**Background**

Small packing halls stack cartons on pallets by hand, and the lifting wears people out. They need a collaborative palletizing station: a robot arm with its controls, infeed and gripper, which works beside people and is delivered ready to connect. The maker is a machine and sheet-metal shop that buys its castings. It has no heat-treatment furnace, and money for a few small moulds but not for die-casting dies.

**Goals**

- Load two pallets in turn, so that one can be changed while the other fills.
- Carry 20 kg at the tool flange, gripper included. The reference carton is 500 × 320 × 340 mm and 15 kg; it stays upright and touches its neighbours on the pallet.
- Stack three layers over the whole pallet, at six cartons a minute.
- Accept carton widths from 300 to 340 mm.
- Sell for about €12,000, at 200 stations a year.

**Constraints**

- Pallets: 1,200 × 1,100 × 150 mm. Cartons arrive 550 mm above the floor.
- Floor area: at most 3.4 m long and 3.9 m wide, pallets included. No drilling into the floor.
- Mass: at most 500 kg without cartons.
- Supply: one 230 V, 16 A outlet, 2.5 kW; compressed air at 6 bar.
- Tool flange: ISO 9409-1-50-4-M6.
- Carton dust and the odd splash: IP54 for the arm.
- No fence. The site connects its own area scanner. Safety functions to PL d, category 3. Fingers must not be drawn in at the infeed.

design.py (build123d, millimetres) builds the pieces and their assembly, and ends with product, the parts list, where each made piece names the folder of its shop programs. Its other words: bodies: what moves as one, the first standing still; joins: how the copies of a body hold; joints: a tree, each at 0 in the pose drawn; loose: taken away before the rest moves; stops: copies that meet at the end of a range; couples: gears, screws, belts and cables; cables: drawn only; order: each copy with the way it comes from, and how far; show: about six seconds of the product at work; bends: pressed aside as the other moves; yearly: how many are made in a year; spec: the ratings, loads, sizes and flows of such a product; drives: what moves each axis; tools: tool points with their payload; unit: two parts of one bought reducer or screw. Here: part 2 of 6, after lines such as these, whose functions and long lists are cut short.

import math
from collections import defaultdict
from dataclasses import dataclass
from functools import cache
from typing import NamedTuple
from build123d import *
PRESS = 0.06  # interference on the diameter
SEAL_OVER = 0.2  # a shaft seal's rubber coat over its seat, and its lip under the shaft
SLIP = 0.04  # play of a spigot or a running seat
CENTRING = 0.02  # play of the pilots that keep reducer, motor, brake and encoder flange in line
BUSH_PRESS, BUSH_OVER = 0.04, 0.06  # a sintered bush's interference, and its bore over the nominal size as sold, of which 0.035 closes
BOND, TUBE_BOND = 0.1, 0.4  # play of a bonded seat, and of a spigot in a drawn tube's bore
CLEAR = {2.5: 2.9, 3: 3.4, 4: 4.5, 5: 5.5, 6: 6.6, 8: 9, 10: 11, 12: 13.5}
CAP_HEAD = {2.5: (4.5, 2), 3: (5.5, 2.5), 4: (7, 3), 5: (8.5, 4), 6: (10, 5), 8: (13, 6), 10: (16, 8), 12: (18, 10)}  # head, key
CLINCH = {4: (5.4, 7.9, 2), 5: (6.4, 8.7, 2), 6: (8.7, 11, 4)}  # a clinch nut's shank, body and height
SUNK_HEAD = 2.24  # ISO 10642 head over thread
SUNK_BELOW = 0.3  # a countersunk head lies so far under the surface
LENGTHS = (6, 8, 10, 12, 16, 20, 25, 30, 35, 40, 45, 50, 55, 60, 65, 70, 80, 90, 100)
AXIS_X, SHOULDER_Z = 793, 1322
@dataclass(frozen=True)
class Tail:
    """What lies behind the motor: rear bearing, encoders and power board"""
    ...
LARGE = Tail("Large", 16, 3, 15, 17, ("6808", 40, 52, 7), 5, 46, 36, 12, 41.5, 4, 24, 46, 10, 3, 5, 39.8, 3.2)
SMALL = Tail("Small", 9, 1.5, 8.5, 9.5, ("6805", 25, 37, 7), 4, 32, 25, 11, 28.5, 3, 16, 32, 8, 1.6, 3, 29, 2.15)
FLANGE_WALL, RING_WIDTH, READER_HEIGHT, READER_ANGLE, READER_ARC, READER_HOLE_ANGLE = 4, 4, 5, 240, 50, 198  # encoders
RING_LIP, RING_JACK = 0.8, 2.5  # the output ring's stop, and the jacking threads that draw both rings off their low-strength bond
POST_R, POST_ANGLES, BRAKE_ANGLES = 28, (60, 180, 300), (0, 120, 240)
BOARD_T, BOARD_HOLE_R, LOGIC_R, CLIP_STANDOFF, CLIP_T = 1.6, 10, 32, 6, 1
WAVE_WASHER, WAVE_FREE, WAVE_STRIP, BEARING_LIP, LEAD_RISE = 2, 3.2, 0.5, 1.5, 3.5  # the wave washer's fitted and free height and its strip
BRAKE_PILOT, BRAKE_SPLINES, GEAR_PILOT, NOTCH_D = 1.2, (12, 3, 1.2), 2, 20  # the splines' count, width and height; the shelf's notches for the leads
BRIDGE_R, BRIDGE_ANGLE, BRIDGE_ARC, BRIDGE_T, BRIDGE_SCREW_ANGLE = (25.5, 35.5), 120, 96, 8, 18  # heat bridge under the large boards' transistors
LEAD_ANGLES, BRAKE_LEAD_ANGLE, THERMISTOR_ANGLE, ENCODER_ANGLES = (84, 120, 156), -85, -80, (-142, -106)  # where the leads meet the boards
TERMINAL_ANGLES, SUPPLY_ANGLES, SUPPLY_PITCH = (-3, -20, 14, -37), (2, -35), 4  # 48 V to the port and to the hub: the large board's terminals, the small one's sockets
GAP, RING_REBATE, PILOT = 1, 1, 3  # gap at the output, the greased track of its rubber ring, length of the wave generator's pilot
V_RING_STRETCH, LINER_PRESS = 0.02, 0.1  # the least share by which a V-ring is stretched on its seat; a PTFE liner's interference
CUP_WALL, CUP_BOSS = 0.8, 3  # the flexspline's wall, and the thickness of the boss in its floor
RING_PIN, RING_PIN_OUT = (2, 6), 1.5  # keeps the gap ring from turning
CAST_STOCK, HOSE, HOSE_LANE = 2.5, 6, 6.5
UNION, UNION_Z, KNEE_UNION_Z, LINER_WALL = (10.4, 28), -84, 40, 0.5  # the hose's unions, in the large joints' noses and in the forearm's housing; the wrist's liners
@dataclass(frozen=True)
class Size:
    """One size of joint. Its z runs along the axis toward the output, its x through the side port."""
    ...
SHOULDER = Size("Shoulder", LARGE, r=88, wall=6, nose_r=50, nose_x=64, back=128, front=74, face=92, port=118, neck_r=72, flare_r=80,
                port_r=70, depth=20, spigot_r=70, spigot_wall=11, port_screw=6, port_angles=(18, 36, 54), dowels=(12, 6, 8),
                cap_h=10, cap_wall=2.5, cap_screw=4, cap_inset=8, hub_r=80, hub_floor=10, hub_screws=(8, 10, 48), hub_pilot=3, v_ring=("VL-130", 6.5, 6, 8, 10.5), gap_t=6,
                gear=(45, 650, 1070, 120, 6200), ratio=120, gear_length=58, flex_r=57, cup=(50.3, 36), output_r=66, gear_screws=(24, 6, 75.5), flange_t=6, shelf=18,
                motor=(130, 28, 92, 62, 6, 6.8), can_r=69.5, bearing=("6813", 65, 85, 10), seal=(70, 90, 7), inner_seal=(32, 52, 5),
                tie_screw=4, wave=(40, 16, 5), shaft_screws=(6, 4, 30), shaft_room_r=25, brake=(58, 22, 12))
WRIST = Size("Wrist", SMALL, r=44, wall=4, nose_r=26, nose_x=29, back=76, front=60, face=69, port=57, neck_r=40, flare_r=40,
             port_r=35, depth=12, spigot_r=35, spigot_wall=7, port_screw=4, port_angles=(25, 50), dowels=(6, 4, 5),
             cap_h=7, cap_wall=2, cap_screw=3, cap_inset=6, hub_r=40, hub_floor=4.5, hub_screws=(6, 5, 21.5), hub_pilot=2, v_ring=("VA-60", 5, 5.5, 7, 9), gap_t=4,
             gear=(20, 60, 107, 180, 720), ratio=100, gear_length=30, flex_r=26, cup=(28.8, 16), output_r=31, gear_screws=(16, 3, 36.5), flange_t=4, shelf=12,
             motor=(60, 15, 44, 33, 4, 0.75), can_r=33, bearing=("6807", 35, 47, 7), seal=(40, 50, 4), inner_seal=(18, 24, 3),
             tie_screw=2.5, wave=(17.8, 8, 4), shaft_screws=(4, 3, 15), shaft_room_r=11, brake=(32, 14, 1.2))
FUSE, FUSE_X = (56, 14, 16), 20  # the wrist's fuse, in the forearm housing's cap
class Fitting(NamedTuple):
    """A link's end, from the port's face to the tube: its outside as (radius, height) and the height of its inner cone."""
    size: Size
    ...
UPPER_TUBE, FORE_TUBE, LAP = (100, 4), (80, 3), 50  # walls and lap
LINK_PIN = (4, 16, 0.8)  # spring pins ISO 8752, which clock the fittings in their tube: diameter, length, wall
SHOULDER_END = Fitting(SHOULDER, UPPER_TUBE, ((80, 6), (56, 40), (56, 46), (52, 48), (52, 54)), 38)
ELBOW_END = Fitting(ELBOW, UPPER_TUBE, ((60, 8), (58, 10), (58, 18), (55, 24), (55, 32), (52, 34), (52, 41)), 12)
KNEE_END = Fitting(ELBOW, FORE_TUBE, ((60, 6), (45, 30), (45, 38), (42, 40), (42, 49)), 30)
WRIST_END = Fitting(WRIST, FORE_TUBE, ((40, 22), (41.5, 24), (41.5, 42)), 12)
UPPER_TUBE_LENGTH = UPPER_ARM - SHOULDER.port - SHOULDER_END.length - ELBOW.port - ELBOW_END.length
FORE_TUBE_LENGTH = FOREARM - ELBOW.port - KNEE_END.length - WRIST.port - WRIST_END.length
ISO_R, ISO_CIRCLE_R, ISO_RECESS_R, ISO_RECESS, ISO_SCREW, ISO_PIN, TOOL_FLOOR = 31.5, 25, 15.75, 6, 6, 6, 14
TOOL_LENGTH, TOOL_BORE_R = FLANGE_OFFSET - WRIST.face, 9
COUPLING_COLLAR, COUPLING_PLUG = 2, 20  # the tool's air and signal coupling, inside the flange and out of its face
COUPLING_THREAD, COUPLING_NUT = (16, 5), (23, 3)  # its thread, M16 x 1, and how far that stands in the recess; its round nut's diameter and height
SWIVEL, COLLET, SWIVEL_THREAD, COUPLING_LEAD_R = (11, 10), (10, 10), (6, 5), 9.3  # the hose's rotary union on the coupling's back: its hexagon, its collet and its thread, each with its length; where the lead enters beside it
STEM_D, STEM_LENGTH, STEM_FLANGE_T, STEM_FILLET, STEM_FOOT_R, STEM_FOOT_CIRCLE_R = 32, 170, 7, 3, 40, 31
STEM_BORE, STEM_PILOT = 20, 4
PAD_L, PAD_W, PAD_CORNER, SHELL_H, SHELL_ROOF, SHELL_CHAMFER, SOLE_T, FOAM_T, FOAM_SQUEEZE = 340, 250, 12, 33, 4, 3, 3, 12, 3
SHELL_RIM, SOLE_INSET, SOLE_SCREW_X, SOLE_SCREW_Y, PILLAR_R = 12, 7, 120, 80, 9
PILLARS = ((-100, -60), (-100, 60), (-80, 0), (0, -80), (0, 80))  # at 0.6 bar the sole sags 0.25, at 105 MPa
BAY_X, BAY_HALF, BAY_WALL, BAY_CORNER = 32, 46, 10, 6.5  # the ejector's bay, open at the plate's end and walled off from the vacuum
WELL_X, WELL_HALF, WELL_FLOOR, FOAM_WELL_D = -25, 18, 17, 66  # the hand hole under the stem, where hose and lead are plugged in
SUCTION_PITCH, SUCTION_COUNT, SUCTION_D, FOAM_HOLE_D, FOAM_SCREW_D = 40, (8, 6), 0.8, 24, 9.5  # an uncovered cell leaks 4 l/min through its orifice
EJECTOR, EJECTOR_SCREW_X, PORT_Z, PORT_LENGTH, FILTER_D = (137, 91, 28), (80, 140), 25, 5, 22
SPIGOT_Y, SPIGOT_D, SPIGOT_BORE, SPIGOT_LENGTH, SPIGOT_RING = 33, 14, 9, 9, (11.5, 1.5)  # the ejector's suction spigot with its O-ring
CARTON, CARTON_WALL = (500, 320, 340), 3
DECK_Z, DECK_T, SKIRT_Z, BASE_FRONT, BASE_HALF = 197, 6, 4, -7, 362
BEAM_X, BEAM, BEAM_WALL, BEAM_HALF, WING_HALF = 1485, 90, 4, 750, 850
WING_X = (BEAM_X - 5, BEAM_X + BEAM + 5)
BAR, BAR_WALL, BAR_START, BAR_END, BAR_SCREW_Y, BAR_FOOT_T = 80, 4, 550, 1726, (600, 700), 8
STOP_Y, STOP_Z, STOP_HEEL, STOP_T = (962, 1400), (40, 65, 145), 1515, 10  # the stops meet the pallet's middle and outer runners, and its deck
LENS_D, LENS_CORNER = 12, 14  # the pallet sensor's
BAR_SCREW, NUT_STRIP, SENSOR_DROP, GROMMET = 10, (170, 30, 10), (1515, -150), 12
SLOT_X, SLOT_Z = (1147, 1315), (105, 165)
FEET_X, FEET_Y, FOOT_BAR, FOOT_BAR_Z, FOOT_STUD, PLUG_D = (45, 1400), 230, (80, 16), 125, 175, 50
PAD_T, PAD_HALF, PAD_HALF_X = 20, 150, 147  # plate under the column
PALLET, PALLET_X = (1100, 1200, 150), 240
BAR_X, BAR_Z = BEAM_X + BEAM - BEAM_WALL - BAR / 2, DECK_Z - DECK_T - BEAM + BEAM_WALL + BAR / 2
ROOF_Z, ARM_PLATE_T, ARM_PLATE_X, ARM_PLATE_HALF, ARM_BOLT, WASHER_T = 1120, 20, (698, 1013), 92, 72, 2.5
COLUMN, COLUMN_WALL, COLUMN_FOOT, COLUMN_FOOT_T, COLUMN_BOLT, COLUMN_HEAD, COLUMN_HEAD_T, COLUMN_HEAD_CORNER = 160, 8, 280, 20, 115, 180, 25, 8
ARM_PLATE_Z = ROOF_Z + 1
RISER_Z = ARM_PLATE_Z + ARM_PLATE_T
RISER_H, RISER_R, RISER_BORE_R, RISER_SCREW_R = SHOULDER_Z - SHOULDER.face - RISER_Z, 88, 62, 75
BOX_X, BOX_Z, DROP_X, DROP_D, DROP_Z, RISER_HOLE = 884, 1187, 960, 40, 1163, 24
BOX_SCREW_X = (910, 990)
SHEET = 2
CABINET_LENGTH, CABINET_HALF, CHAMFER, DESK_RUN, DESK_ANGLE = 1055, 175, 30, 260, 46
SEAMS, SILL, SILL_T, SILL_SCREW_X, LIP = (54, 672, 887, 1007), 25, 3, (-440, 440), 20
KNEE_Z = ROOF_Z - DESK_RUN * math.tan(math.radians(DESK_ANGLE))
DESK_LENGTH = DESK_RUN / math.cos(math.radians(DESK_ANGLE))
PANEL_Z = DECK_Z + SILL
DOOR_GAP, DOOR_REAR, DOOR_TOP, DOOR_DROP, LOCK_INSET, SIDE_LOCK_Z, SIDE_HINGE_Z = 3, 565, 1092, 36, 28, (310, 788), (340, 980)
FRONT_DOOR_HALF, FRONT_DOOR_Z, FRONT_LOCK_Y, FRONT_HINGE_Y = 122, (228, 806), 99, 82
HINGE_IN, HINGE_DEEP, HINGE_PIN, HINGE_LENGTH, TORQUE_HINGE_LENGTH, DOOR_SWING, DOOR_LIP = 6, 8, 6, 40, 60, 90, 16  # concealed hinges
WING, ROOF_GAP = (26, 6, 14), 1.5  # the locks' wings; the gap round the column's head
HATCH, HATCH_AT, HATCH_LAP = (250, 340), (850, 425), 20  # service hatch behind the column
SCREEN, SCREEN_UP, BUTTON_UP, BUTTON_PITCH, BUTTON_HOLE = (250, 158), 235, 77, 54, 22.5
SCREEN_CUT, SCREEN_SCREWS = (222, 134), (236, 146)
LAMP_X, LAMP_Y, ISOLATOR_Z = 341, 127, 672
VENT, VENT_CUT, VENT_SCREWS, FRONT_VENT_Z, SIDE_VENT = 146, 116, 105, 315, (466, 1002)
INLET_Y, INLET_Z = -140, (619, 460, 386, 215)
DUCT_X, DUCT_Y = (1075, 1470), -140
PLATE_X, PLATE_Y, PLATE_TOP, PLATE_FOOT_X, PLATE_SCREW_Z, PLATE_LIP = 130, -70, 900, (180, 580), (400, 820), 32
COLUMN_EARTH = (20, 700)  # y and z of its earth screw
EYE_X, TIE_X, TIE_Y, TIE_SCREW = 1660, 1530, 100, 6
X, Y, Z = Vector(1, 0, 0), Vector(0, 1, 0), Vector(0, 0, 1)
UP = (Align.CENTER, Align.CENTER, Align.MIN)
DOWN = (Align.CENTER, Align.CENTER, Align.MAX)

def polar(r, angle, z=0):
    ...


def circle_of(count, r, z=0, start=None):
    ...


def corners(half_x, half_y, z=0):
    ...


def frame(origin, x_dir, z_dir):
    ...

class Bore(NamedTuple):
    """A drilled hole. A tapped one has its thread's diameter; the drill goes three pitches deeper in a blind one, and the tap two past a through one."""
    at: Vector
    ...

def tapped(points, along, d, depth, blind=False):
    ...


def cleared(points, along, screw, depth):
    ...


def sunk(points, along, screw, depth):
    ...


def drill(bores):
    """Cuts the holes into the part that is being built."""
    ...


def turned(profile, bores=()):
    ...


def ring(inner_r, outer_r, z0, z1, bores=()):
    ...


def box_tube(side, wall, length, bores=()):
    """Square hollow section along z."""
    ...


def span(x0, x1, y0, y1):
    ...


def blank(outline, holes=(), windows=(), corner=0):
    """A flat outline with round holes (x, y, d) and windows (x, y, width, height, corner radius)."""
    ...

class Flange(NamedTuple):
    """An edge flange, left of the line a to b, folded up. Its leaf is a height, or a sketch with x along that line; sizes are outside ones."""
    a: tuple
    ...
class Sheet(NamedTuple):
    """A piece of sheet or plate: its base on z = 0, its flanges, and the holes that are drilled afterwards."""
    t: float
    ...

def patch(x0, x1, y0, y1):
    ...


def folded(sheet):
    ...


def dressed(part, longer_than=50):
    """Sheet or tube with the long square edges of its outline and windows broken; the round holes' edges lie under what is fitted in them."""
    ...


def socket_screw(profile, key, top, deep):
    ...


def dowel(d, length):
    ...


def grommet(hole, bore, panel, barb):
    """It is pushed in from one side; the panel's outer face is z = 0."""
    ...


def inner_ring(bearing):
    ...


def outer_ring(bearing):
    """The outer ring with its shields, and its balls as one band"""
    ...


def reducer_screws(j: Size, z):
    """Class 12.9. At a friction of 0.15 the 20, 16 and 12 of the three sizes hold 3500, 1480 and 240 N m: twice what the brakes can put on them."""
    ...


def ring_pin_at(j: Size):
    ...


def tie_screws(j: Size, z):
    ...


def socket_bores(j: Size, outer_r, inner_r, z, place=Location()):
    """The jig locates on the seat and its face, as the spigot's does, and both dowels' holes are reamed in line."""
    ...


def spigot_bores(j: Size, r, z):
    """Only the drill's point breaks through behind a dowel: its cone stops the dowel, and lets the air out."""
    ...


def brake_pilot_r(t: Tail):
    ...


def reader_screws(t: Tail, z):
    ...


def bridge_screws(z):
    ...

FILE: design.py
def bridge_outline():
    with BuildSketch() as sector:
        Circle(BRIDGE_R[1])
        Circle(BRIDGE_R[0], mode=Mode.SUBTRACT)
        Polygon((0, 0), *[polar(2 * BRIDGE_R[1], BRIDGE_ANGLE + s * BRIDGE_ARC / 2) for s in (-1, 1)], align=None, mode=Mode.INTERSECT)
    return sector.sketch


def heat_bridge_sheet():
    """With its pad it leads the 12 W of a large board's bridge into the encoder flange, and so to the housing."""
    return Sheet(BRIDGE_T, bridge_outline(), bores=sunk(bridge_screws(0), Z, 3, BRIDGE_T))


def make_heat_bridge():
    return folded(heat_bridge_sheet())


def make_thermal_pad():
    with BuildPart() as pad:
        extrude(bridge_outline(), LARGE.standoff - BRIDGE_T + 0.3, dir=-Z)
    return pad.part


def board(r, holes=()):
    with BuildPart() as piece:
        Cylinder(r, BOARD_T, align=UP)
        Hole(BOARD_HOLE_R)
        for at, d in [*[(polar(POST_R, a), 3.2) for a in POST_ANGLES], *holes]:
            with Locations(at):
                Hole(d / 2)
    return piece.part


def bus_terminals(t: Tail):
    """The large board's screw terminals, outside the logic board's rim: plus and minus toward the port, then toward the hub."""
    return [polar(t.phase_r, -a) for a in TERMINAL_ANGLES] * (t is LARGE)


def power_board(t: Tail):
    return board(t.board_r, [(at, t.terminal_hole) for at in [*bus_terminals(t), *[polar(t.phase_r, -a) for a in LEAD_ANGLES]]])


def make_logic_board():
    return board(LOGIC_R)


def cable_plate_sheet():
    """A three-armed plate, to which the wires are tied where they leave the hollow shaft."""
    with BuildSketch() as flat:
        Circle(BOARD_HOLE_R + 7)
        for a in POST_ANGLES:
            with Locations(Rot(0, 0, a) * Pos(POST_R / 2, 0)):
                SlotCenterToCenter(POST_R, 8)
        Circle(BOARD_HOLE_R + 2, mode=Mode.SUBTRACT)
        with Locations(*[polar(POST_R, a) for a in POST_ANGLES]):
            Circle(CLEAR[3] / 2, mode=Mode.SUBTRACT)
        with Locations(*[Rot(0, 0, a) * Pos(BOARD_HOLE_R + 4.5, 0) for a in BRAKE_ANGLES]):
            Rectangle(1.6, 4, mode=Mode.SUBTRACT)
    return Sheet(CLIP_T, flat.sketch)


def make_cable_plate():
    return folded(cable_plate_sheet())


# ======== Bought parts of a joint
# The reducers are high-torque component sets with cups of full length, which their maker puts into slim cases to order; their teeth and rollers aren't drawn

def roller_z(j: Size):
    """Where the reducer's crossed roller bearing begins."""
    return j.gear_top - round(0.35 * j.gear_length)


def gear_head_z(j: Size):
    """The floor of the counterbores, set for a stock screw that grips twice its diameter."""
    d = j.gear_screws[1]
    return j.shelf_z - 2 * d + max(n for n in LENGTHS if j.shelf_z - 2 * d + n <= j.gear_top - d - 0.5)


def hub_screw_length(j: Size):
    return min(n for n in LENGTHS if n >= j.hub_floor + j.hub_washer_t + 1.2 * j.hub_screws[1])


def output_threads(j: Size):
    count, d, r = j.hub_screws
    return tapped(circle_of(count, r, j.output_z), -Z, d, j.output_z - j.cup_top)


def tie_screw_length(j: Size):
    return min(n for n in LENGTHS if n >= 2 * j.flange_t + 1.5 * j.tie_screw)


def tie_threads(j: Size):
    return tapped(tie_screws(j, j.gear_z), Z, j.tie_screw, tie_screw_length(j) - 2 * j.flange_t + 2)


def reducer_case(j: Size):
    """Rigid ring and the outer ring of the crossed roller bearing."""
    d = j.gear_screws[1]
    outer, spline, bearing, teeth = j.gear_r - j.slip / 2, j.flex_r + 0.3, j.output_r + 0.3, j.wave_z + j.wave[1] + 1
    recess = j.gear_z + GEAR_PILOT + 0.5
    with BuildPart() as case:
        add(turned([(spline, recess), (j.gear_pilot_r, recess), (j.gear_pilot_r, j.gear_z, 0.3), (outer, j.gear_z, 0.5), (outer, j.gear_top, 0.5), (bearing, j.gear_top),
                    (bearing, roller_z(j) - 0.3), (spline + 2, roller_z(j) - 0.3), (spline + 2, teeth), (spline, teeth)], tie_threads(j)))
        with Locations(*reducer_screws(j, j.gear_top)):
            CounterBoreHole(CLEAR[d] / 2, CAP_HEAD[d][0] / 2 + 0.25, j.gear_top - gear_head_z(j))
        with Locations(ring_pin_at(j)):
            Hole(RING_PIN[0] / 2, RING_PIN[1] - RING_PIN_OUT)
    return case.part


def make_ring_pin():
    return dowel(*RING_PIN)


def flexspline(j: Size):
    """The thin cup, fixed by its boss to the output ring, whose skirt reaches back round it as the crossed roller bearing's inner ring."""
    bore, outer, skirt, floor = j.tail.tube_r, j.output_r - SLIP / 2, j.flex_r + 1, j.cup_top - CUP_BOSS
    with BuildPart() as piece:
        add(turned([(bore, j.cup_top), (skirt, j.cup_top), (skirt, roller_z(j)), (outer, roller_z(j)), (outer, j.output_z, 0.4), (bore, j.output_z, 0.5)], output_threads(j)))
        add(turned([(j.flex_r - CUP_WALL, j.wave_z), (j.flex_r, j.wave_z), (j.flex_r, floor + CUP_WALL), (j.cup[1], floor + CUP_WALL), (j.cup[1], j.cup_top),
                    (bore, j.cup_top), (bore, floor), (j.flex_r - CUP_WALL, floor)]))
    return piece.part


def wave_generator(j: Size):
    """The cam, with its pilot and screw holes, inside its flexible ball bearing, whose balls are one band"""
    (cam, width, _), (count, d, r) = j.wave, j.shaft_screws
    bore, pilot, rim, top = j.tail.tube_r + 1.5, j.inner_seal[1] / 2 - CENTRING / 4, j.flex_r - 1.1, j.wave_z + width
    inner, outer = cam + 0.2 * (rim - cam), rim - 0.2 * (rim - cam)
    return turned([(bore, j.wave_z - PILOT), (pilot, j.wave_z - PILOT, 0.3), (pilot, j.wave_z), (inner, j.wave_z), (inner, j.wave_z + 1), (outer, j.wave_z + 1), (outer, j.wave_z),
                   (rim, j.wave_z, 0.3), (rim, top, 0.5), (outer, top), (outer, top - 1), (inner, top - 1), (inner, top), (bore, top)],
                  cleared(circle_of(count, r, top), -Z, d, width))


def stator(j: Size):
    outside, stack, gap, _, winding, _ = j.motor
    with BuildPart() as piece:
        add(ring(gap / 2 + 0.3, (outside - BOND / 2) / 2, j.stack_z, j.stack_z + stack))
        with BuildSketch(Plane.XY.offset(j.stack_z - winding)):
            with PolarLocations((outside + gap) / 4 - 1, 12):
                RectangleRounded((outside - gap) / 2 - 4.5 - gap / 60, 0.22 * gap, 1)
        extrude(amount=stack + 2 * winding)
    return piece.part


def rotor(j: Size):
    _, stack, gap, bore, _, _ = j.motor
    with BuildPart() as piece:
        add(ring(bore / 2, gap / 2 - 0.3, j.stack_z, j.stack_z + stack))
        with Locations((0, 0, j.stack_z)):
            with PolarLocations(gap / 2, 14):  # between the magnets
                Box(5, 1, stack, align=UP, mode=Mode.SUBTRACT)
    return piece.part


def lip_seal(size, z):
    """Its open side faces the reducer's grease."""
    lip, coat, top = (size[0] - SEAL_OVER) / 2, (size[1] + SEAL_OVER) / 2, z + size[2]
    return turned([(lip, z), (coat, z, 0.3), (coat, top), (coat - 1.2, top), (coat - 1.2, z + 1.2), (lip + 1.2, z + 1.2), (lip + 1.2, top - 1), (lip, top - 1)])


def shaft_seal(j: Size):
    return lip_seal(j.seal, j.seal_z)


def inner_seal(j: Size):
    return lip_seal(j.inner_seal, j.inner_seal_z)


def front_inner_ring(j: Size):
    return inner_ring(j.bearing)


def front_outer_ring(j: Size):
    return outer_ring(j.bearing)


def rear_inner_ring(t: Tail):
    return inner_ring(t.bearing)


def rear_outer_ring(t: Tail):
    return outer_ring(t.bearing)


def wave_washer(t: Tail):
    """One open turn, drawn 0.1 into the lip and into the bearing that it presses apart."""
    rise = (WAVE_WASHER + 0.2 - WAVE_STRIP) / 2
    with BuildPart() as washer:
        for angle in range(5, 360, 10):
            with BuildSketch(Plane.XZ.rotated((0, 0, angle))):
                with Locations((t.bearing[2] / 2 - 1.1, WAVE_WASHER / 2 + rise * math.sin(math.radians(t.waves * angle)))):
                    Rectangle(1.7, WAVE_STRIP)
        loft()
    return washer.part


def brake(j: Size):
    """Counter plate, spacer ring, armature and magnet, with a pilot on each face."""
    t, top, back = j.tail, j.brake_z, j.encoder_z
    inner, disc, front_pilot, rear_pilot = t.bearing[1] / 2 + 3, t.screw_r - 3, brake_pilot_r(t) - CENTRING / 2, t.rim_r - CENTRING / 2
    return turned([(inner, back), (t.rim_r - 2, back), (t.rim_r - 2, back - BRAKE_PILOT), (rear_pilot, back - BRAKE_PILOT, 0.3), (rear_pilot, back), (j.brake[0], back, 0.5), (j.brake[0], top, 0.5),
                   (front_pilot, top), (front_pilot, top + BRAKE_PILOT, 0.3), (inner, top + BRAKE_PILOT), (inner, top - 2), (disc, top - 2), (disc, top - 5.2), (inner, top - 5.2)],
                  cleared([polar(t.screw_r, a, top) for a in BRAKE_ANGLES], -Z, t.screw, j.brake[1]))


def spline_root_r(t: Tail):
    return t.bearing[1] / 2 + 1.3


def splines(t: Tail, play=0):
    count, width, height = BRAKE_SPLINES
    with BuildSketch() as outline:
        Circle(spline_root_r(t) + play)
        with PolarLocations(spline_root_r(t), count):
            Rectangle(2 * (height + play), width + 2 * play)
    return outline.sketch


def brake_hub(j: Size):
    """It is pressed on the shaft's knurl until its nose meets the rear bearing's inner ring."""
    shaft, end = j.tail.bearing[1] / 2, j.encoder_z - 1
    with BuildPart() as hub:
        extrude(splines(j.tail).moved(Pos(0, 0, end)), j.brake[1])
        with Locations((0, 0, j.rear_z)):
            Cylinder(spline_root_r(j.tail), j.rear_z - end, align=DOWN)
            Hole(shaft - 0.5)
            Cylinder(shaft + 0.2, 1.5, align=DOWN, mode=Mode.SUBTRACT)
    return hub.part


def brake_disc(j: Size):
    """It floats on the hub's splines, so that the armature clamps it against the counter plate."""
    with BuildPart() as disc:
        with BuildSketch(Plane.XY.offset(j.brake_z - 5.1)):
            Circle(j.tail.screw_r - 3.5)
            add(splines(j.tail, SLIP), mode=Mode.SUBTRACT)
        extrude(amount=3)
    return disc.part


def jacking_holes(t: Tail, bore_r):
    return [Bore(p, -Z, RING_JACK, RING_WIDTH) for p in circle_of(2, (bore_r + t.ring_r) / 2, 0, 0)]


def motor_ring(t: Tail):
    """It stops on the brake's hub."""
    bore = t.bearing[1] / 2 - 1
    return ring(bore, t.ring_r, -RING_WIDTH, 0, jacking_holes(t, bore))


def output_ring(t: Tail):
    """Its lip stops on the output tube's end."""
    bore, lip = t.tube_seat_r, t.tube_r - t.tube_wall
    return turned([(bore, 0, 0.3), (bore, RING_LIP - RING_WIDTH), (lip, RING_LIP - RING_WIDTH), (lip, -RING_WIDTH), (t.ring_r, -RING_WIDTH), (t.ring_r, 0)], jacking_holes(t, bore))


def reader(t: Tail, z0, z1, bores):
    with BuildPart() as head:
        with BuildSketch(Plane.XZ.rotated((0, 0, READER_ANGLE - READER_ARC / 2))):
            Polygon(*span(t.ring_r + 0.5, t.rim_r - 0.5, z0, z1), align=None)
        revolve(axis=Axis.Z, revolution_arc=READER_ARC)
        drill(bores)
    return head.part


def reader_threads(t: Tail):
    return tapped(reader_screws(t, FLANGE_WALL - t.height), Z, 2.5, READER_HEIGHT)


def motor_reader(t: Tail):
    return reader(t, FLANGE_WALL - t.height, -1.5, reader_threads(t))


def output_reader(t: Tail):
    return reader(t, -t.height - READER_HEIGHT, -t.height, cleared(reader_screws(t, -t.height), -Z, 2.5, READER_HEIGHT))


def tube_bush(t: Tail):
    return ring(t.tube_seat_r + BUSH_OVER / 2, t.bush_r, -t.height, FLANGE_WALL - t.height)


def lead_sleeve(t: Tail):
    return ring(t.lead / 2 + 0.25, t.sleeve / 2, 0, FLANGE_WALL)


def rubber_ring(j: Size):
    """A V-ring, stretched over the output ring and backed by the hub; its bore is drawn under size. Its lip is bent back 2 or more, and is drawn 0.2 into the gap ring."""
    (_, height, width, *_), r, bore, top = j.v_ring, j.output_r, (1 - V_RING_STRETCH) * j.output_r, j.v_ring_top
    return turned([(bore, top), (r + 0.7 * height, top), (r + 0.7 * height, top - 0.6 * width), (r + 0.2 * height, top - width + 0.9),
                   (r + height, j.track_z + 0.8), (r + height - 0.5, j.track_z - 0.2), (r, top - width), (bore, top - width)])


def make_tube_liner():
    """It keeps hose and wires off the turning bore of a wrist joint's output tube; its flared end lies on the tube's head."""
    outer, top = SMALL.tube_r - SMALL.tube_wall + LINER_PRESS / 2, WRIST.output_z + WRIST.hub_floor
    return turned([(outer - LINER_WALL, WRIST.tube_z), (outer, WRIST.tube_z, 0.3), (outer, top), (SMALL.tube_r, top), (SMALL.tube_r, top + LINER_WALL), (outer - LINER_WALL, top + LINER_WALL, 0.4)])


def make_hose_union():
    (d, length), r = UNION, HOSE / 2
    half = [(r - 1, 1), (r, 1), (r, length / 2, 0.3), (d / 2, length / 2, 0.3), (d / 2, length / 2 - 1.5), (r + 1, length / 2 - 1.5), (r + 1, length / 2 - 3), (d / 2, length / 2 - 3)]
    return turned(half + [(radius, -z, *rest) for radius, z, *rest in half[::-1]])


# ======== Links

def pin_bores(r, wall, heights):
    return [Bore(Vector(s * r, 0, z), X * -s, LINK_PIN[0], wall) for z in heights for s in (-1, 1)]


def tube_bores(tube, length):
    return pin_bores(tube[0] / 2, tube[1], [LAP / 2, length - LAP / 2])


def fitting_section(f: Fitting):
    j, (tube, wall) = f.size, f.tube
    spigot, inside, nose = j.port_r - j.slip / 2, j.port_r - j.spigot_wall, (tube - TUBE_BOND) / 2 - wall
    return ([(inside, -j.depth, 0.8), (spigot, -j.depth, 0.8), (spigot, 0), (j.flare_r, 0, 0.5), *f.outside[:-1], (*f.outside[-1], 0.5), (nose, f.length), (nose, f.length + LAP, 1),
             (round(nose) - 4, f.length + LAP, 0.8), (round(nose) - 4, f.cone), (inside, 2)],
            spigot_bores(j, spigot, -j.depth / 2) + pin_bores(nose, 4, [f.length + LAP / 2]))


def make_shoulder_fitting():
    return turned(*fitting_section(SHOULDER_END))


def make_elbow_fitting():
    return turned(*fitting_section(ELBOW_END))


def make_forearm_fitting():
    return turned(*fitting_section(KNEE_END))


def make_wrist_fitting():
    return turned(*fitting_section(WRIST_END))


def make_wrist_fuse():
    with BuildPart() as holder:
        Box(*FUSE, align=UP)
        with Locations((0, 0, FUSE[2])):
            Box(19, 5, 6, align=UP)  # the blade fuse
    return holder.part


def make_upper_tube():
    return ring(UPPER_TUBE[0] / 2 - UPPER_TUBE[1], UPPER_TUBE[0] / 2, 0, UPPER_TUBE_LENGTH, tube_bores(UPPER_TUBE, UPPER_TUBE_LENGTH))


def make_forearm_tube():
    return ring(FORE_TUBE[0] / 2 - FORE_TUBE[1], FORE_TUBE[0] / 2, 0, FORE_TUBE_LENGTH, tube_bores(FORE_TUBE, FORE_TUBE_LENGTH))


def tool_flange_section():
    """Its face is ISO 9409-1-50-4-M6."""
    j, floor = WRIST, TOOL_LENGTH - TOOL_FLOOR
    return ([(j.port_r, 0, 0.5), (j.flare_r, 0, 0.5), (j.flare_r, 24), (36, 30), (36, 34), (ISO_R, 37), (ISO_R, TOOL_LENGTH, 0.5), (ISO_RECESS_R, TOOL_LENGTH, 0.5),
             (ISO_RECESS_R, TOOL_LENGTH - ISO_RECESS), (TOOL_BORE_R, TOOL_LENGTH - ISO_RECESS, 0.5), (TOOL_BORE_R, floor, 0.5), (29, floor), (29, j.depth + 0.5), (j.port_r, j.depth + 0.5)],
            socket_bores(j, j.flare_r, j.port_r, j.depth / 2) + tapped(circle_of(4, ISO_CIRCLE_R, TOOL_LENGTH), -Z, ISO_SCREW, TOOL_FLOOR)
            + [Bore(Vector(ISO_CIRCLE_R, 0, TOOL_LENGTH), -Z, ISO_PIN, 6, blind=True, ream=True)])


def make_tool_flange():
    return turned(*tool_flange_section())


def make_tool_pin():
    return dowel(ISO_PIN, 12)


COUPLING_BACK = TOOL_LENGTH - TOOL_FLOOR - COUPLING_COLLAR


def swivel_threads():
    return tapped([(0, 0, COUPLING_BACK)], Z, SWIVEL_THREAD[0], SWIVEL_THREAD[1] + 2, True)


def make_swivel_body():
    with BuildPart() as body:
        with BuildSketch():
            RegularPolygon(SWIVEL[0] / 2, 6, major_radius=False)
        extrude(amount=-SWIVEL[1])
        Cylinder(SWIVEL_THREAD[0] / 2, SWIVEL_THREAD[1], align=UP)
        Hole(HOSE / 4)
        with Locations((0, 0, -SWIVEL[1])):
            Cylinder(HOSE / 2 + SLIP, SWIVEL[1] - 2, align=UP, mode=Mode.SUBTRACT)
    return body.part


def make_swivel_collet():
    """It stands still with the hose, on the tool's axis, while the tool turns."""
    (d, length), neck = COLLET, -SWIVEL[1] - 0.2
    return turned([(HOSE / 2, neck - length, 0.3), (d / 2, neck - length, 0.5), (d / 2, neck), (HOSE / 2, neck), (HOSE / 2, -2.2), (HOSE / 4, -2.2), (HOSE / 4, neck - 1), (HOSE / 2, neck - 1)])


def make_tool_coupling():
    """The socket in the flange's floor, drawn as one with its plug in the stem"""
    neck, floor, recess, r = TOOL_BORE_R - 0.1, TOOL_LENGTH - TOOL_FLOOR, TOOL_LENGTH - ISO_RECESS, COUPLING_THREAD[0] / 2
    return turned([(0, COUPLING_BACK), (TOOL_BORE_R + 2, COUPLING_BACK), (TOOL_BORE_R + 2, floor), (neck, floor), (neck, recess - 2, 0.5), (r, recess - 2),
                   (r, recess + COUPLING_THREAD[1]), (r - 0.6, recess + COUPLING_THREAD[1]), (r - 0.6, TOOL_LENGTH + COUPLING_PLUG, 0.5), (0, TOOL_LENGTH + COUPLING_PLUG)], swivel_threads())


def make_coupling_nut():
    """Its spanner slots aren't drawn"""
    return ring(COUPLING_THREAD[0] / 2, COUPLING_NUT[0] / 2, 0, COUPLING_NUT[1])


# ======== Gripper, drawn with z from the tool flange toward the carton

def stem_section():
    pilot, bore, over_nut, foot = ISO_RECESS_R - SLIP / 2, STEM_BORE / 2, COUPLING_NUT[0] / 2 + 0.5, STEM_LENGTH - STEM_FLANGE_T
    return ([(over_nut, -STEM_PILOT, 0.5), (pilot, -STEM_PILOT, 0.5), (pilot, 0), (ISO_R, 0, 0.5), (ISO_R, STEM_FLANGE_T), (STEM_D / 2, STEM_FLANGE_T), (STEM_D / 2, foot),
             (STEM_FOOT_R, foot, 0.5), (STEM_FOOT_R, STEM_LENGTH), (bore, STEM_LENGTH), (bore, 0), (over_nut, 0)],
            cleared(circle_of(4, ISO_CIRCLE_R), Z, ISO_SCREW, STEM_FLANGE_T) + [Bore(Vector(ISO_CIRCLE_R, 0, 0), Z, ISO_PIN + 0.1, STEM_FLANGE_T)]
            + cleared(circle_of(4, STEM_FOOT_CIRCLE_R, STEM_LENGTH), -Z, 6, STEM_FLANGE_T))

def make_stem():
    """One piece with its head and foot, and no weld: a bending range of 63 N m makes 23 MPa in its waist and 41 in its fillets."""
    with BuildPart() as stem:
        add(turned(*stem_section()))
        fillet(stem.edges().filter_by(GeomType.CIRCLE).filter_by(lambda e: math.isclose(e.radius, STEM_D / 2)), STEM_FILLET)
    return stem.part


def sole_screws(z):
    x, y = PAD_L / 2 - SOLE_INSET, PAD_W / 2 - SOLE_INSET
    return [Vector(*p, z) for p in [*PILLARS, *[(k * SOLE_SCREW_X, s * y) for k in (-1, 0, 1) for s in (-1, 1)], (x, SOLE_SCREW_Y), (x, -SOLE_SCREW_Y), (-x, 0)]]


def ejector_screws(z):
    return [Vector(x, 0, z) for x in EJECTOR_SCREW_X]


def both_sides(half):
    return half + [(x, -y) for x, y in half[::-1]]


def shell_room():
    """The vacuum chamber's outline: it lies round the hand hole and on both sides of the bay."""
    x, y, bay, well = PAD_L / 2 - SHELL_RIM, PAD_W / 2 - SHELL_RIM, BAY_HALF + BAY_WALL, WELL_HALF + BAY_WALL
    outline = both_sides([(WELL_X - BAY_WALL, well), (BAY_X - BAY_WALL, well), (BAY_X - BAY_WALL, bay), (x, bay), (x, y), (-x, y)])
    return blank(outline, [(*p, 2 * PILLAR_R) for p in PILLARS], corner=PAD_CORNER)


def bay_outline():
    return blank(span(BAY_X, PAD_L / 2 + 2 * BAY_CORNER, -BAY_HALF, BAY_HALF), corner=BAY_CORNER)


def well_outline():
    return blank(span(WELL_X, BAY_X + 2 * BAY_CORNER, -WELL_HALF, WELL_HALF), corner=BAY_CORNER)


EJECTOR_X, EJECTOR_Z = PAD_L / 2 - EJECTOR[0], SHELL_H - EJECTOR[2] / 2  # its inner end, and its middle
SPIGOT = frame((EJECTOR_X, SPIGOT_Y, EJECTOR_Z), Y, -X)


def shell_bores():
    """The threads are blind, so that no air leaks in."""
    return tapped(sole_screws(SHELL_H), -Z, 4, 11, True) + [Bore(Vector(0, 0, WELL_FLOOR), -Z, STEM_BORE, WELL_FLOOR)]


def suction_bore():
    """From the bay into the chamber, for the ejector's spigot."""
    return [Bore(Vector(BAY_X, SPIGOT_Y, EJECTOR_Z), -X, SPIGOT_D, 2 * BAY_WALL, blind=True, sink=SPIGOT_D + 1, ream=True)]


def stem_threads():
    return tapped(circle_of(4, STEM_FOOT_CIRCLE_R), Z, 6, 11, True)


def make_gripper_shell():
    with BuildPart() as shell:
        with BuildSketch():
            RectangleRounded(PAD_L, PAD_W, PAD_CORNER)
        extrude(amount=SHELL_H)
        chamfer(shell.faces().sort_by(Axis.Z)[0].edges(), SHELL_CHAMFER)
        for outline, floor in ((shell_room(), SHELL_ROOF), (bay_outline(), SHELL_ROOF), (well_outline(), WELL_FLOOR)):
            extrude(outline.moved(Pos(0, 0, floor)), SHELL_H, dir=Z, mode=Mode.SUBTRACT)
        drill(shell_bores() + suction_bore() + stem_threads())
    return shell.part


def suction_grid():
    """36 cells, which pull 980 N at 0.6 bar."""
    nx, ny = SUCTION_COUNT
    grid = [((i - (nx - 1) / 2) * SUCTION_PITCH, (k - (ny - 1) / 2) * SUCTION_PITCH) for i in range(nx) for k in range(ny)]
    return [(x, y) for x, y in grid if (x, y) not in PILLARS and (x < WELL_X or abs(y) > BAY_HALF)]


def gripper_sole_sheet():
    """Each foam cell draws through a fine orifice, so that the cells beside a small carton or over a gap can't take the vacuum from the rest."""
    hand_hole = ((WELL_X + BAY_X) / 2, 0, BAY_X - WELL_X, 2 * WELL_HALF, BAY_CORNER)
    base = blank(span(-PAD_L / 2, PAD_L / 2, -PAD_W / 2, PAD_W / 2), windows=[hand_hole], corner=PAD_CORNER)
    return Sheet(SOLE_T, base, bores=sunk(sole_screws(SOLE_T) + ejector_screws(SOLE_T), -Z, 4, SOLE_T) + [Bore(Vector(*p, SOLE_T), -Z, SUCTION_D, SOLE_T) for p in suction_grid()])


def make_gripper_sole():
    return folded(gripper_sole_sheet())


def foam_pad_sheet():
    """It is open over the hand hole and over every screw, so that it comes off whole with the sole."""
    holes = [(*p, FOAM_HOLE_D) for p in suction_grid()] + [(p.X, p.Y, FOAM_SCREW_D) for p in sole_screws(0) + ejector_screws(0)] + [((WELL_X + BAY_X) / 2, 0, FOAM_WELL_D)]
    return Sheet(FOAM_T, blank(span(-PAD_L / 2, PAD_L / 2, -PAD_W / 2, PAD_W / 2), holes, corner=PAD_CORNER))


def make_foam_pad():
    return folded(foam_pad_sheet())


def ejector_threads():
    return tapped(ejector_screws(SHELL_H), -Z, 4, 11, True)


def make_ejector():
    """It slides in from the plate's end, where its filter's cap and its silencer stay in reach; hose and lead plug into its inner end"""
    r, cord, middle = (SPIGOT_D - BOND) / 2, SPIGOT_RING[1], SPIGOT_LENGTH / 2
    groove = SPIGOT_D / 2 - 0.8 * cord
    with BuildPart() as ejector:
        with Locations((EJECTOR_X, 0, EJECTOR_Z)):
            Box(*EJECTOR, align=(Align.MIN, Align.CENTER, Align.CENTER))
        chamfer(ejector.edges().filter_by(Axis.Z).group_by(Axis.X)[0], 4)
        add(turned([(0, 0), (r, 0), (r, middle - 1), (groove, middle - 1), (groove, middle + 1), (r, middle + 1), (r, SPIGOT_LENGTH, 0.5), (0, SPIGOT_LENGTH)]).moved(SPIGOT))
        with Locations(SPIGOT * Pos(0, 0, SPIGOT_LENGTH)):
            Hole(SPIGOT_BORE / 2, 2 * SPIGOT_LENGTH)
        with BuildSketch(Plane.YZ.offset(EJECTOR_X)), Locations((0, PORT_Z)):  # the push-in port and the lead's socket
            SlotOverall(22, 11)
        extrude(amount=-PORT_LENGTH)
        with BuildSketch(Plane.YZ.offset(PAD_L / 2)):
            with Locations((SPIGOT_Y - 3, EJECTOR_Z)):  # the filter's cap, with a slot for a coin
                Circle(FILTER_D / 2 + 1)
                Circle(FILTER_D / 2, mode=Mode.SUBTRACT)
                Rectangle(2.5, FILTER_D - 6)
            with Locations((-BAY_HALF / 3, EJECTOR_Z)), GridLocations(6, 1, 8, 1):  # the silencer's slots
                Rectangle(3, FILTER_D - 2)
        extrude(amount=-3, mode=Mode.SUBTRACT)
        drill(ejector_threads())
    return ejector.part


def make_spigot_ring():
    with BuildPart() as piece:
        Torus(sum(SPIGOT_RING) / 2, SPIGOT_RING[1] / 2)
    return piece.part


def make_carton():
    with BuildPart() as carton:
        Box(*CARTON, align=UP)
        with Locations((0, 0, CARTON_WALL)):
            Box(*[size - 2 * CARTON_WALL for size in CARTON], align=UP, mode=Mode.SUBTRACT)
        with Locations((0, 0, 0), (0, 0, CARTON[2])):  # the flaps' seams
            Box(CARTON[0], 2, CARTON_WALL / 2, mode=Mode.SUBTRACT)
    return carton.part


# ======== Base, bars and pallets

DECK_UNDER = DECK_Z - DECK_T
INSIDE_HALF = BASE_HALF - DECK_T
COLUMN_BOLTS = [Vector(x, y) for x in (-COLUMN_BOLT, 0, COLUMN_BOLT) for y in (-COLUMN_BOLT, 0, COLUMN_BOLT) if x or y]
SILL_X = (SEAMS[0] + SEAMS[3]) / 2
SILL_SCREWS = [Vector(SILL_X + x, s * (CABINET_HALF - 15)) for x in SILL_SCREW_X for s in (-1, 1)]
PLATE_SCREWS = [Vector(x, PLATE_Y + 20) for x in PLATE_FOOT_X]
DUCT_SCREWS = [Vector(x, DUCT_Y) for x in (DUCT_X[0] + 15, DUCT_X[1] - 15)]
TIE_SCREWS = [Vector(TIE_X, s * TIE_Y) for s in (-1, 1)]
FEET = [(x, s * FEET_Y) for x in FEET_X for s in (-1, 1)]


def deck_sheet():
    holes = [(*p, PLUG_D) for p in FEET] + [(AXIS_X + p.X, p.Y, CLEAR[12]) for p in COLUMN_BOLTS]
    return Sheet(DECK_T, blank(span(BASE_FRONT, WING_X[0], -BASE_HALF, BASE_HALF), holes), bores=tapped(SILL_SCREWS + PLATE_SCREWS, Z, 6, DECK_T) + tapped(DUCT_SCREWS, Z, 5, DECK_T))


def beam_cover_sheet():
    """It lies across the deck's end, with its x along the beam."""
    return Sheet(DECK_T, blank(span(-WING_HALF, WING_HALF, *WING_X), [(-SENSOR_DROP[1], SENSOR_DROP[0], GROMMET + 12)]), bores=tapped([(p.Y, p.X, 0) for p in TIE_SCREWS], Z, TIE_SCREW, DECK_T))


def base_side_sheet():
    slot = (sum(SLOT_X) / 2, sum(SLOT_Z) / 2, SLOT_X[1] - SLOT_X[0], SLOT_Z[1] - SLOT_Z[0], 6)
    return Sheet(DECK_T, blank(span(BASE_FRONT, BEAM_X, SKIRT_Z, DECK_UNDER), windows=[slot]))


def base_web_sheet():
    return Sheet(DECK_T, blank(span(-INSIDE_HALF, INSIDE_HALF, SKIRT_Z, DECK_UNDER)))


def column_pad_sheet():
    return Sheet(PAD_T, blank(span(-PAD_HALF_X, PAD_HALF_X, -PAD_HALF, PAD_HALF)), bores=tapped(COLUMN_BOLTS, Z, 12, PAD_T))


def make_foot_bar():
    with BuildPart() as bar:
        Box(FOOT_BAR[0], 2 * INSIDE_HALF, FOOT_BAR[1], align=UP)
        drill(foot_bar_bores())
    return bar.part


def foot_bar_bores():
    return tapped([(0, s * FEET_Y, 0) for s in (-1, 1)], Z, 16, FOOT_BAR[1])


def beam_bores():
    return (cleared([(BEAM / 2, -(BEAM - 2 * BEAM_WALL - BAR) / 2, BEAM_HALF + s * y) for y in BAR_SCREW_Y for s in (-1, 1)], -X, BAR_SCREW, BEAM_WALL)
            + cleared([(p.X - BEAM_X - BEAM / 2, BEAM / 2, BEAM_HALF + p.Y) for p in TIE_SCREWS], -Y, TIE_SCREW, BEAM_WALL)
            + [Bore(Vector(SENSOR_DROP[0] - BEAM_X - BEAM / 2, BEAM / 2, BEAM_HALF - SENSOR_DROP[1]), -Y, GROMMET, BEAM_WALL)])


def make_tube_grommet():
    return grommet(GROMMET, 8, BEAM_WALL, 0.6)


def make_cross_beam():
    return dressed(box_tube(BEAM, BEAM_WALL, 2 * BEAM_HALF, beam_bores()))


BAR_LENGTH, BAR_LEG_H = BAR_END - BAR - BAR_START, BAR_Z + BAR / 2 - BAR_FOOT_T
SENSOR_Z = (25, 55)  # the pallet sensor's screws


def bar_bores():
    return cleared([(BAR / 2, 0, y - BAR_START) for y in BAR_SCREW_Y], -X, BAR_SCREW, BAR_WALL)


def make_bar():
    return dressed(box_tube(BAR, BAR_WALL, BAR_LENGTH, bar_bores()))


def nut_strip_sheet():
    """It is welded into the bar's open end and takes the beam's screws"""
    length, width, thick = NUT_STRIP
    return Sheet(thick, blank(span(3, length, -width / 2, width / 2), corner=3), bores=tapped([(y - BAR_START, 0, 0) for y in BAR_SCREW_Y], Z, BAR_SCREW, thick))


def bar_leg_bores():
    """The sensor's screws, and the holes by which its cable comes from the bar and leaves behind the sensor."""
    return (tapped([(0, -BAR / 2, z - BAR_FOOT_T) for z in SENSOR_Z], Y, 4, BAR_WALL)
            + [Bore(Vector(0, -BAR / 2, z - BAR_FOOT_T), Y, GROMMET, BAR_WALL) for z in (BAR_Z, sum(SENSOR_Z) / 2)])


def make_bar_leg():
    return box_tube(BAR, BAR_WALL, BAR_LEG_H, bar_leg_bores())


def bar_foot_sheet():
    return Sheet(BAR_FOOT_T, blank(span(-BAR / 2 - 5, BAR / 2 + 40, -BAR / 2 - 5, BAR / 2 + 5), [(BAR / 2 + 22, 0, 13)], corner=6))


def pallet_stop_sheet():
    """Welded against the bar's front and under it; its face is the datum at which placing is taught."""
    face, front, under, (low, heel, top) = PALLET_X + PALLET[0], BAR_X - BAR / 2, BAR_Z - BAR / 2, STOP_Z
    back = STOP_HEEL - STOP_T
    return Sheet(STOP_T, blank([(face, low), (STOP_HEEL, low), (STOP_HEEL, heel), (back, heel), (back, under), (front, under), (front, top), (face, top)]))


def make_tube_plug():
    """Its ribs are drawn as one plain skirt"""
    with BuildPart() as plug:
        with BuildSketch():
            RectangleRounded(BAR, BAR, 2 * BAR_WALL)
        extrude(amount=3)
        with BuildSketch():
            RectangleRounded(BAR - 2 * BAR_WALL + PRESS, BAR - 2 * BAR_WALL + PRESS, BAR_WALL)
            RectangleRounded(BAR - 2 * BAR_WALL - 4, BAR - 2 * BAR_WALL - 4, 2, mode=Mode.SUBTRACT)
        extrude(amount=-15)
    return plug.part


def make_deck_plug():
    r = PLUG_D / 2
    return turned([(0, 1), (r - 2, 1), (r - 2, -DECK_T - 3), (r - 0.8, -DECK_T - 3), (r + 0.7, -DECK_T), (r, -DECK_T), (r, 0), (30, 0), (27, 2.5), (15, 4), (0, 4)])


def make_levelling_foot():
    """A key in its top sets the base's feet through the deck."""
    return socket_screw([(0, 0), (35, 0), (35, 8), (16, 20), (12, 20), (12, 32), (8, 32), (8, FOOT_STUD, 1), (0, FOOT_STUD)], 8, FOOT_STUD, 10)


def make_pallet_sensor():
    """Its lens looks out of the front corner at 45 degrees, onto the end of the pallet's outer runner, 240 away and clear of the stops; it ignores what lies beyond 350."""
    width, height, depth = 60, 62, 36
    with BuildPart() as sensor:
        Box(width, height, depth, align=UP)
        chamfer(sensor.edges().filter_by(Axis.Z), 4)
        with Locations(Plane((-width / 2 + LENS_CORNER / 2, 0, depth - LENS_CORNER / 2), x_dir=Y, z_dir=Z - X)):
            Box(2 * height, 2 * depth, depth, align=UP, mode=Mode.SUBTRACT)
            Cylinder(LENS_D / 2, 2, align=UP)
        with Locations(*[(0, z - sum(SENSOR_Z) / 2, depth) for z in SENSOR_Z]):
            CounterBoreHole(CLEAR[4] / 2, 4, 15)
    return sensor.part


def make_pallet():
    length, width, height = PALLET
    deck, runner, middle, window, post = 45, 215, 172, 230, 155
    notch = (width - middle) / 2 - runner
    with BuildPart() as pallet:
        Box(length, width, height, align=UP)
        with Locations(*[(0, s * (middle + notch) / 2, 0) for s in (-1, 1)]):
            Box(length, notch, height - deck, align=UP, mode=Mode.SUBTRACT)
        with Locations(*[(s * ((length - window) / 2 - post), 0, 42) for s in (-1, 1)]):
            Box(window, width, height - deck - 42, align=UP, mode=Mode.SUBTRACT)
    return pallet.part


def make_floor_duct():
    length = DUCT_X[1] - DUCT_X[0]
    with BuildPart() as duct:
        Box(length, 60, 3, align=UP)
        Box(length - 60, 60, 30, align=UP)
        with Locations((0, 0, 3)):
            Box(length, 55, 24.5, align=UP, mode=Mode.SUBTRACT)
        with Locations(*[p - Vector(sum(DUCT_X) / 2, DUCT_Y) for p in DUCT_SCREWS]):
            Hole(CLEAR[5] / 2)
    return duct.part


# ======== Column and riser

COLUMN_Z = DECK_Z + COLUMN_FOOT_T
COLUMN_LENGTH = ARM_PLATE_Z - COLUMN_HEAD_T - COLUMN_Z


def column_bores():
    return tapped([(-COLUMN / 2, y, z - COLUMN_Z) for y, z in [*[(PLATE_Y + 20, z) for z in PLATE_SCREW_Z], COLUMN_EARTH]], X, 6, COLUMN_WALL)


def make_column():
    return box_tube(COLUMN, COLUMN_WALL, COLUMN_LENGTH, column_bores())


def column_foot_sheet():
    half = COLUMN_FOOT / 2
    return Sheet(COLUMN_FOOT_T, blank(span(-half, half, -half, half), [(0, 0, 100)], corner=12), bores=cleared(COLUMN_BOLTS, Z, 12, COLUMN_FOOT_T))


def column_head_sheet():
    half = COLUMN_HEAD / 2
    return Sheet(COLUMN_HEAD_T, blank(span(-half, half, -half, half), [(0, 0, 80)], corner=COLUMN_HEAD_CORNER), bores=tapped(corners(ARM_BOLT, ARM_BOLT, COLUMN_HEAD_T), -Z, 12, 15.5, True))


def riser_screws(z=0):
    return circle_of(8, RISER_SCREW_R, z)


def arm_plate_sheet():
    x0, x1 = (x - AXIS_X for x in ARM_PLATE_X)
    edge = [b for s in (-1, 1) for b in tapped([(x - AXIS_X, s * ARM_PLATE_HALF, ARM_PLATE_T / 2) for x in BOX_SCREW_X], Y * -s, 4, 10, True)]
    under = [Bore(p, Z, CLEAR[10], ARM_PLATE_T, sink=round(SUNK_HEAD * 10 + 2 * SUNK_BELOW, 2)) for p in riser_screws()]
    return Sheet(ARM_PLATE_T, blank(span(x0, x1, -ARM_PLATE_HALF, ARM_PLATE_HALF), [(DROP_X - AXIS_X, 0, DROP_D + 12)], corner=3),
                 bores=cleared(corners(ARM_BOLT, ARM_BOLT), Z, 12, ARM_PLATE_T) + under + edge)


def riser_section():
    j = SHOULDER
    return ([(RISER_BORE_R, 0, 1), (RISER_R, 0, 1), (RISER_R, RISER_H, 1), (j.spigot_r, RISER_H, 0.8), (j.spigot_r, RISER_H - j.depth - 0.5), (RISER_BORE_R, RISER_H - j.depth - 0.5)],
            socket_bores(j, RISER_R, j.spigot_r, RISER_H - j.depth / 2, Rot(0, 0, 90)) + tapped(riser_screws(), Z, 10, 23, True)
            + [Bore(Vector(RISER_R, 0, DROP_Z - RISER_Z), -X, RISER_HOLE, RISER_R - RISER_BORE_R + 1)])


def make_riser():
    return turned(*riser_section())


def make_riser_sleeve():
    return ring(RISER_HOLE / 2 - 1.5, RISER_HOLE / 2, 0, RISER_R - RISER_BORE_R + 10)


def make_roof_grommet():
    return grommet(DROP_D, 32, SHEET, 1.5)


def cable_box_sheet():
    """Its top is the base, with y reversed; the sides reach down beside the arm plate."""
    x0, x1, half, deep, ends = BOX_X, ARM_PLATE_X[1] + SHEET, ARM_PLATE_HALF + SHEET, BOX_Z - ARM_PLATE_Z - 1, BOX_Z - RISER_Z - 0.5
    relief, screw = 2 * SHEET + 0.5, BOX_Z - ARM_PLATE_Z - ARM_PLATE_T / 2
    a, b, side = x0 + relief, x1 - relief, half - relief
    left = blank(span(0, b - a, 0, deep), [(x - a, screw, CLEAR[4]) for x in BOX_SCREW_X])
    right = blank(span(0, b - a, 0, deep), [(b - x, screw, CLEAR[4]) for x in BOX_SCREW_X])
    slot = RISER_HOLE + 1  # open below, so that the box lifts off the cables
    front = blank(span(0, 2 * side, 0, ends), windows=[(side, ends, slot, 2 * (ends - BOX_Z + DROP_Z) + slot, slot / 2 - 0.5)])
    top = blank([(a, -half), (b, -half), (b, -side), (x1, -side), (x1, side), (b, side), (b, half), (a, half), (a, side), (x0, side), (x0, -side), (a, -side)])
    return Sheet(SHEET, top, (Flange((x0, -side), (x0, side), front), Flange((x1, side), (x1, -side), ends), Flange((a, half), (b, half), left), Flange((b, -half), (a, -half), right)))


# ======== Cabinet; each panel is drawn with its outer face on z = 0

WALL_TOP = ROOF_Z - SHEET
FRONT_HALF, SLOPE = CABINET_HALF - CHAMFER, math.tan(math.radians(DESK_ANGLE))
FRONT_FRAME, REAR_FRAME = frame((0, 0, 0), Y, X), frame((CABINET_LENGTH, 0, 0), -Y, -X)
NEAR_FRAME, FAR_FRAME = frame((0, -CABINET_HALF, 0), -X, Y), frame((0, CABINET_HALF, 0), X, -Y)
DESK = frame((0, 0, KNEE_Z), -Y, (-math.sin(math.radians(DESK_ANGLE)), 0, math.cos(math.radians(DESK_ANGLE))))
DOOR_FRONT = SEAMS[0] + DOOR_GAP


def under_desk(x):
    """Height of the desk's inner face."""
    return KNEE_Z + x * SLOPE - SHEET / math.cos(math.radians(DESK_ANGLE))


def wall_top(x):
    """The upper edge of a side wall, from x forward: under the roof, round its bend and down the desk."""
    return [(x, WALL_TOP), (DESK_RUN + 3, WALL_TOP), (DESK_RUN - 1, under_desk(DESK_RUN - 1)), (SEAMS[0], under_desk(SEAMS[0]))]


def cabinet_front_sheet():
    top, chamfer_w, setback = under_desk(1.2), CHAMFER * math.sqrt(2), 2 * SHEET * math.tan(math.radians(22.5))
    low, high, tall = top - DECK_Z, under_desk(CHAMFER - 1.2) - DECK_Z, under_desk(SEAMS[0]) - DECK_Z
    corner = [(0, 0), (low, 0), (low, setback), (high, chamfer_w - setback), (high, chamfer_w), (0, chamfer_w)]
    side = [(0, 0), (high, 0), (high, setback + 1), (tall, SEAMS[0] - CHAMFER), (0, SEAMS[0] - CHAMFER)]
    left = Flange((-FRONT_HALF, DECK_Z), (-FRONT_HALF, top), blank(corner), 45, (Flange((0, chamfer_w), (high, chamfer_w), blank(side), 45),))
    right = Flange((FRONT_HALF, top), (FRONT_HALF, DECK_Z), blank([(low - x, y) for x, y in corner[::-1]]), 45,
                   (Flange((low - high, chamfer_w), (low, chamfer_w), blank([(high - x, y) for x, y in side[::-1]]), 45),))
    opening = (0, sum(FRONT_DOOR_Z) / 2, 2 * (FRONT_DOOR_HALF + DOOR_GAP), FRONT_DOOR_Z[1] - FRONT_DOOR_Z[0] + 2 * DOOR_GAP, 2)
    return Sheet(SHEET, blank(span(-FRONT_HALF, FRONT_HALF, DECK_Z, top), windows=[opening]), (left, right))


def vent_cut(x, y):
    return [(x + p.X, y + p.Y, CLEAR[4]) for p in corners(VENT_SCREWS / 2, VENT_SCREWS / 2)] + [(x, y, VENT_CUT)]


def side_panel_sheet():
    outline = [(-x, z) for x, z in [(SEAMS[0], PANEL_Z), (SEAMS[1], PANEL_Z), *wall_top(SEAMS[1])][::-1]]
    return Sheet(SHEET, blank(outline, vent_cut(-SIDE_VENT[0], SIDE_VENT[1])), (Flange((-SEAMS[1], PANEL_Z), (-SEAMS[1], WALL_TOP), LIP),))


def column_panel_sheet():
    return Sheet(SHEET, blank(span(-SEAMS[2], -SEAMS[1], PANEL_Z, WALL_TOP)),
                 (Flange((-SEAMS[2], PANEL_Z), (-SEAMS[2], WALL_TOP), LIP), Flange((-SEAMS[1], WALL_TOP), (-SEAMS[1], PANEL_Z), LIP)))


def corner_panel_sheet():
    return Sheet(SHEET, blank(span(-SEAMS[3], -SEAMS[2], PANEL_Z, WALL_TOP)), (Flange((-SEAMS[2], WALL_TOP), (-SEAMS[2], PANEL_Z), LIP),))


def door_top(grow, front):
    """The side door's upper edge, from its hinge side forward."""
    drop = DOOR_DROP - grow / math.cos(math.radians(DESK_ANGLE))
    return [(DOOR_REAR + grow, DOOR_TOP + grow), ((DOOR_TOP + grow + drop - KNEE_Z) / SLOPE, DOOR_TOP + grow), (front, KNEE_Z + front * SLOPE - drop)]


HATCH_SCREWS = [p + Vector(*HATCH_AT) for p in corners((HATCH[0] + HATCH_LAP) / 2, HATCH[1] / 2 - HATCH_LAP)]


def door_panel_sheet():
    outline = [(DOOR_REAR + DOOR_GAP, PANEL_Z), (SEAMS[3], PANEL_Z), *wall_top(SEAMS[3]), *door_top(DOOR_GAP, SEAMS[0])[::-1]]
    return Sheet(SHEET, blank(outline, [(p.X, p.Y, CLINCH[4][0]) for p in HATCH_SCREWS], [(*HATCH_AT, *HATCH, 10)]))


def service_hatch_sheet():
    """It opens on the inlets' nuts, the gland, and the rear screws of column and cabinet"""
    (x, z), (half_x, half_z) = HATCH_AT, (v / 2 + HATCH_LAP for v in HATCH)
    return Sheet(SHEET, blank(span(x - half_x, x + half_x, z - half_z, z + half_z), [(p.X, p.Y, CLEAR[4]) for p in HATCH_SCREWS], corner=8))


def cabinet_rear_sheet():
    base, back = blank(span(-CABINET_HALF, CABINET_HALF, DECK_Z, WALL_TOP), [(-INLET_Y, z, BUTTON_HOLE) for z in INLET_Z]), CABINET_LENGTH - SEAMS[3]
    return Sheet(SHEET, base, (Flange((-CABINET_HALF, DECK_Z), (-CABINET_HALF, WALL_TOP), back), Flange((CABINET_HALF, WALL_TOP), (CABINET_HALF, DECK_Z), back)))


def cabinet_roof_sheet():
    """Roof and desk; y is reversed."""
    width, cut = 2 * CABINET_HALF, CHAMFER / math.cos(math.radians(DESK_ANGLE))
    outline = [(0, 0), (width, 0), (width, DESK_LENGTH - cut), (width - CHAMFER, DESK_LENGTH), (CHAMFER, DESK_LENGTH), (0, DESK_LENGTH - cut)]
    holes = [(CABINET_HALF + k * BUTTON_PITCH, DESK_LENGTH - BUTTON_UP, BUTTON_HOLE) for k in range(-2, 3)]
    holes += [(CABINET_HALF + p.X, DESK_LENGTH - SCREEN_UP + p.Y, CLEAR[3]) for p in corners(SCREEN_SCREWS[0] / 2, SCREEN_SCREWS[1] / 2)]
    desk = blank(outline, holes, [(CABINET_HALF, DESK_LENGTH - SCREEN_UP, *SCREEN_CUT, 2)])
    roof = blank(span(DESK_RUN, CABINET_LENGTH, -CABINET_HALF, CABINET_HALF), [(LAMP_X, s * LAMP_Y, BUTTON_HOLE) for s in (-1, 1)] + [(DROP_X, 0, DROP_D)],
                 [(AXIS_X, 0, COLUMN_HEAD + 2 * ROOF_GAP, COLUMN_HEAD + 2 * ROOF_GAP, COLUMN_HEAD_CORNER + ROOF_GAP)])
    return Sheet(SHEET, roof, (Flange((DESK_RUN, -CABINET_HALF), (DESK_RUN, CABINET_HALF), desk, DESK_ANGLE),))


def sill_bores():
    return cleared([(x, 15, SILL_T) for x in SILL_SCREW_X], -Z, 6, SILL_T)


def make_sill():
    with BuildPart() as sill:
        with BuildSketch(Plane.YZ):
            Polygon((0, 0), (SILL, 0), (SILL, SILL_T), (SILL_T, SILL_T), (SILL_T, SILL), (0, SILL), align=None)
        extrude(amount=(SEAMS[3] - SEAMS[0]) / 2, both=True)
        drill(sill_bores())
    return sill.part


def lock_holes(sketch, places):
    """Holes with two flats, which keep the locks' barrels from turning."""
    hole = Face(Wire.make_circle(8.15)) & patch(-9, 9, -6.9, 6.9)
    return sketch.cut(*[hole.moved(p) for p in places])


def side_door_sheet():
    low, (_, knee, _) = PANEL_Z + DOOR_GAP, door_top(0, DOOR_FRONT)
    base = lock_holes(blank([(DOOR_FRONT, low), (DOOR_REAR, low), *door_top(0, DOOR_FRONT)]), [Pos(DOOR_FRONT + LOCK_INSET, z) for z in SIDE_LOCK_Z])
    return Sheet(SHEET, base, (Flange((DOOR_REAR - 25, low), (DOOR_FRONT + 25, low), DOOR_LIP), Flange((knee[0] + 25, DOOR_TOP), (DOOR_REAR - 25, DOOR_TOP), DOOR_LIP)))
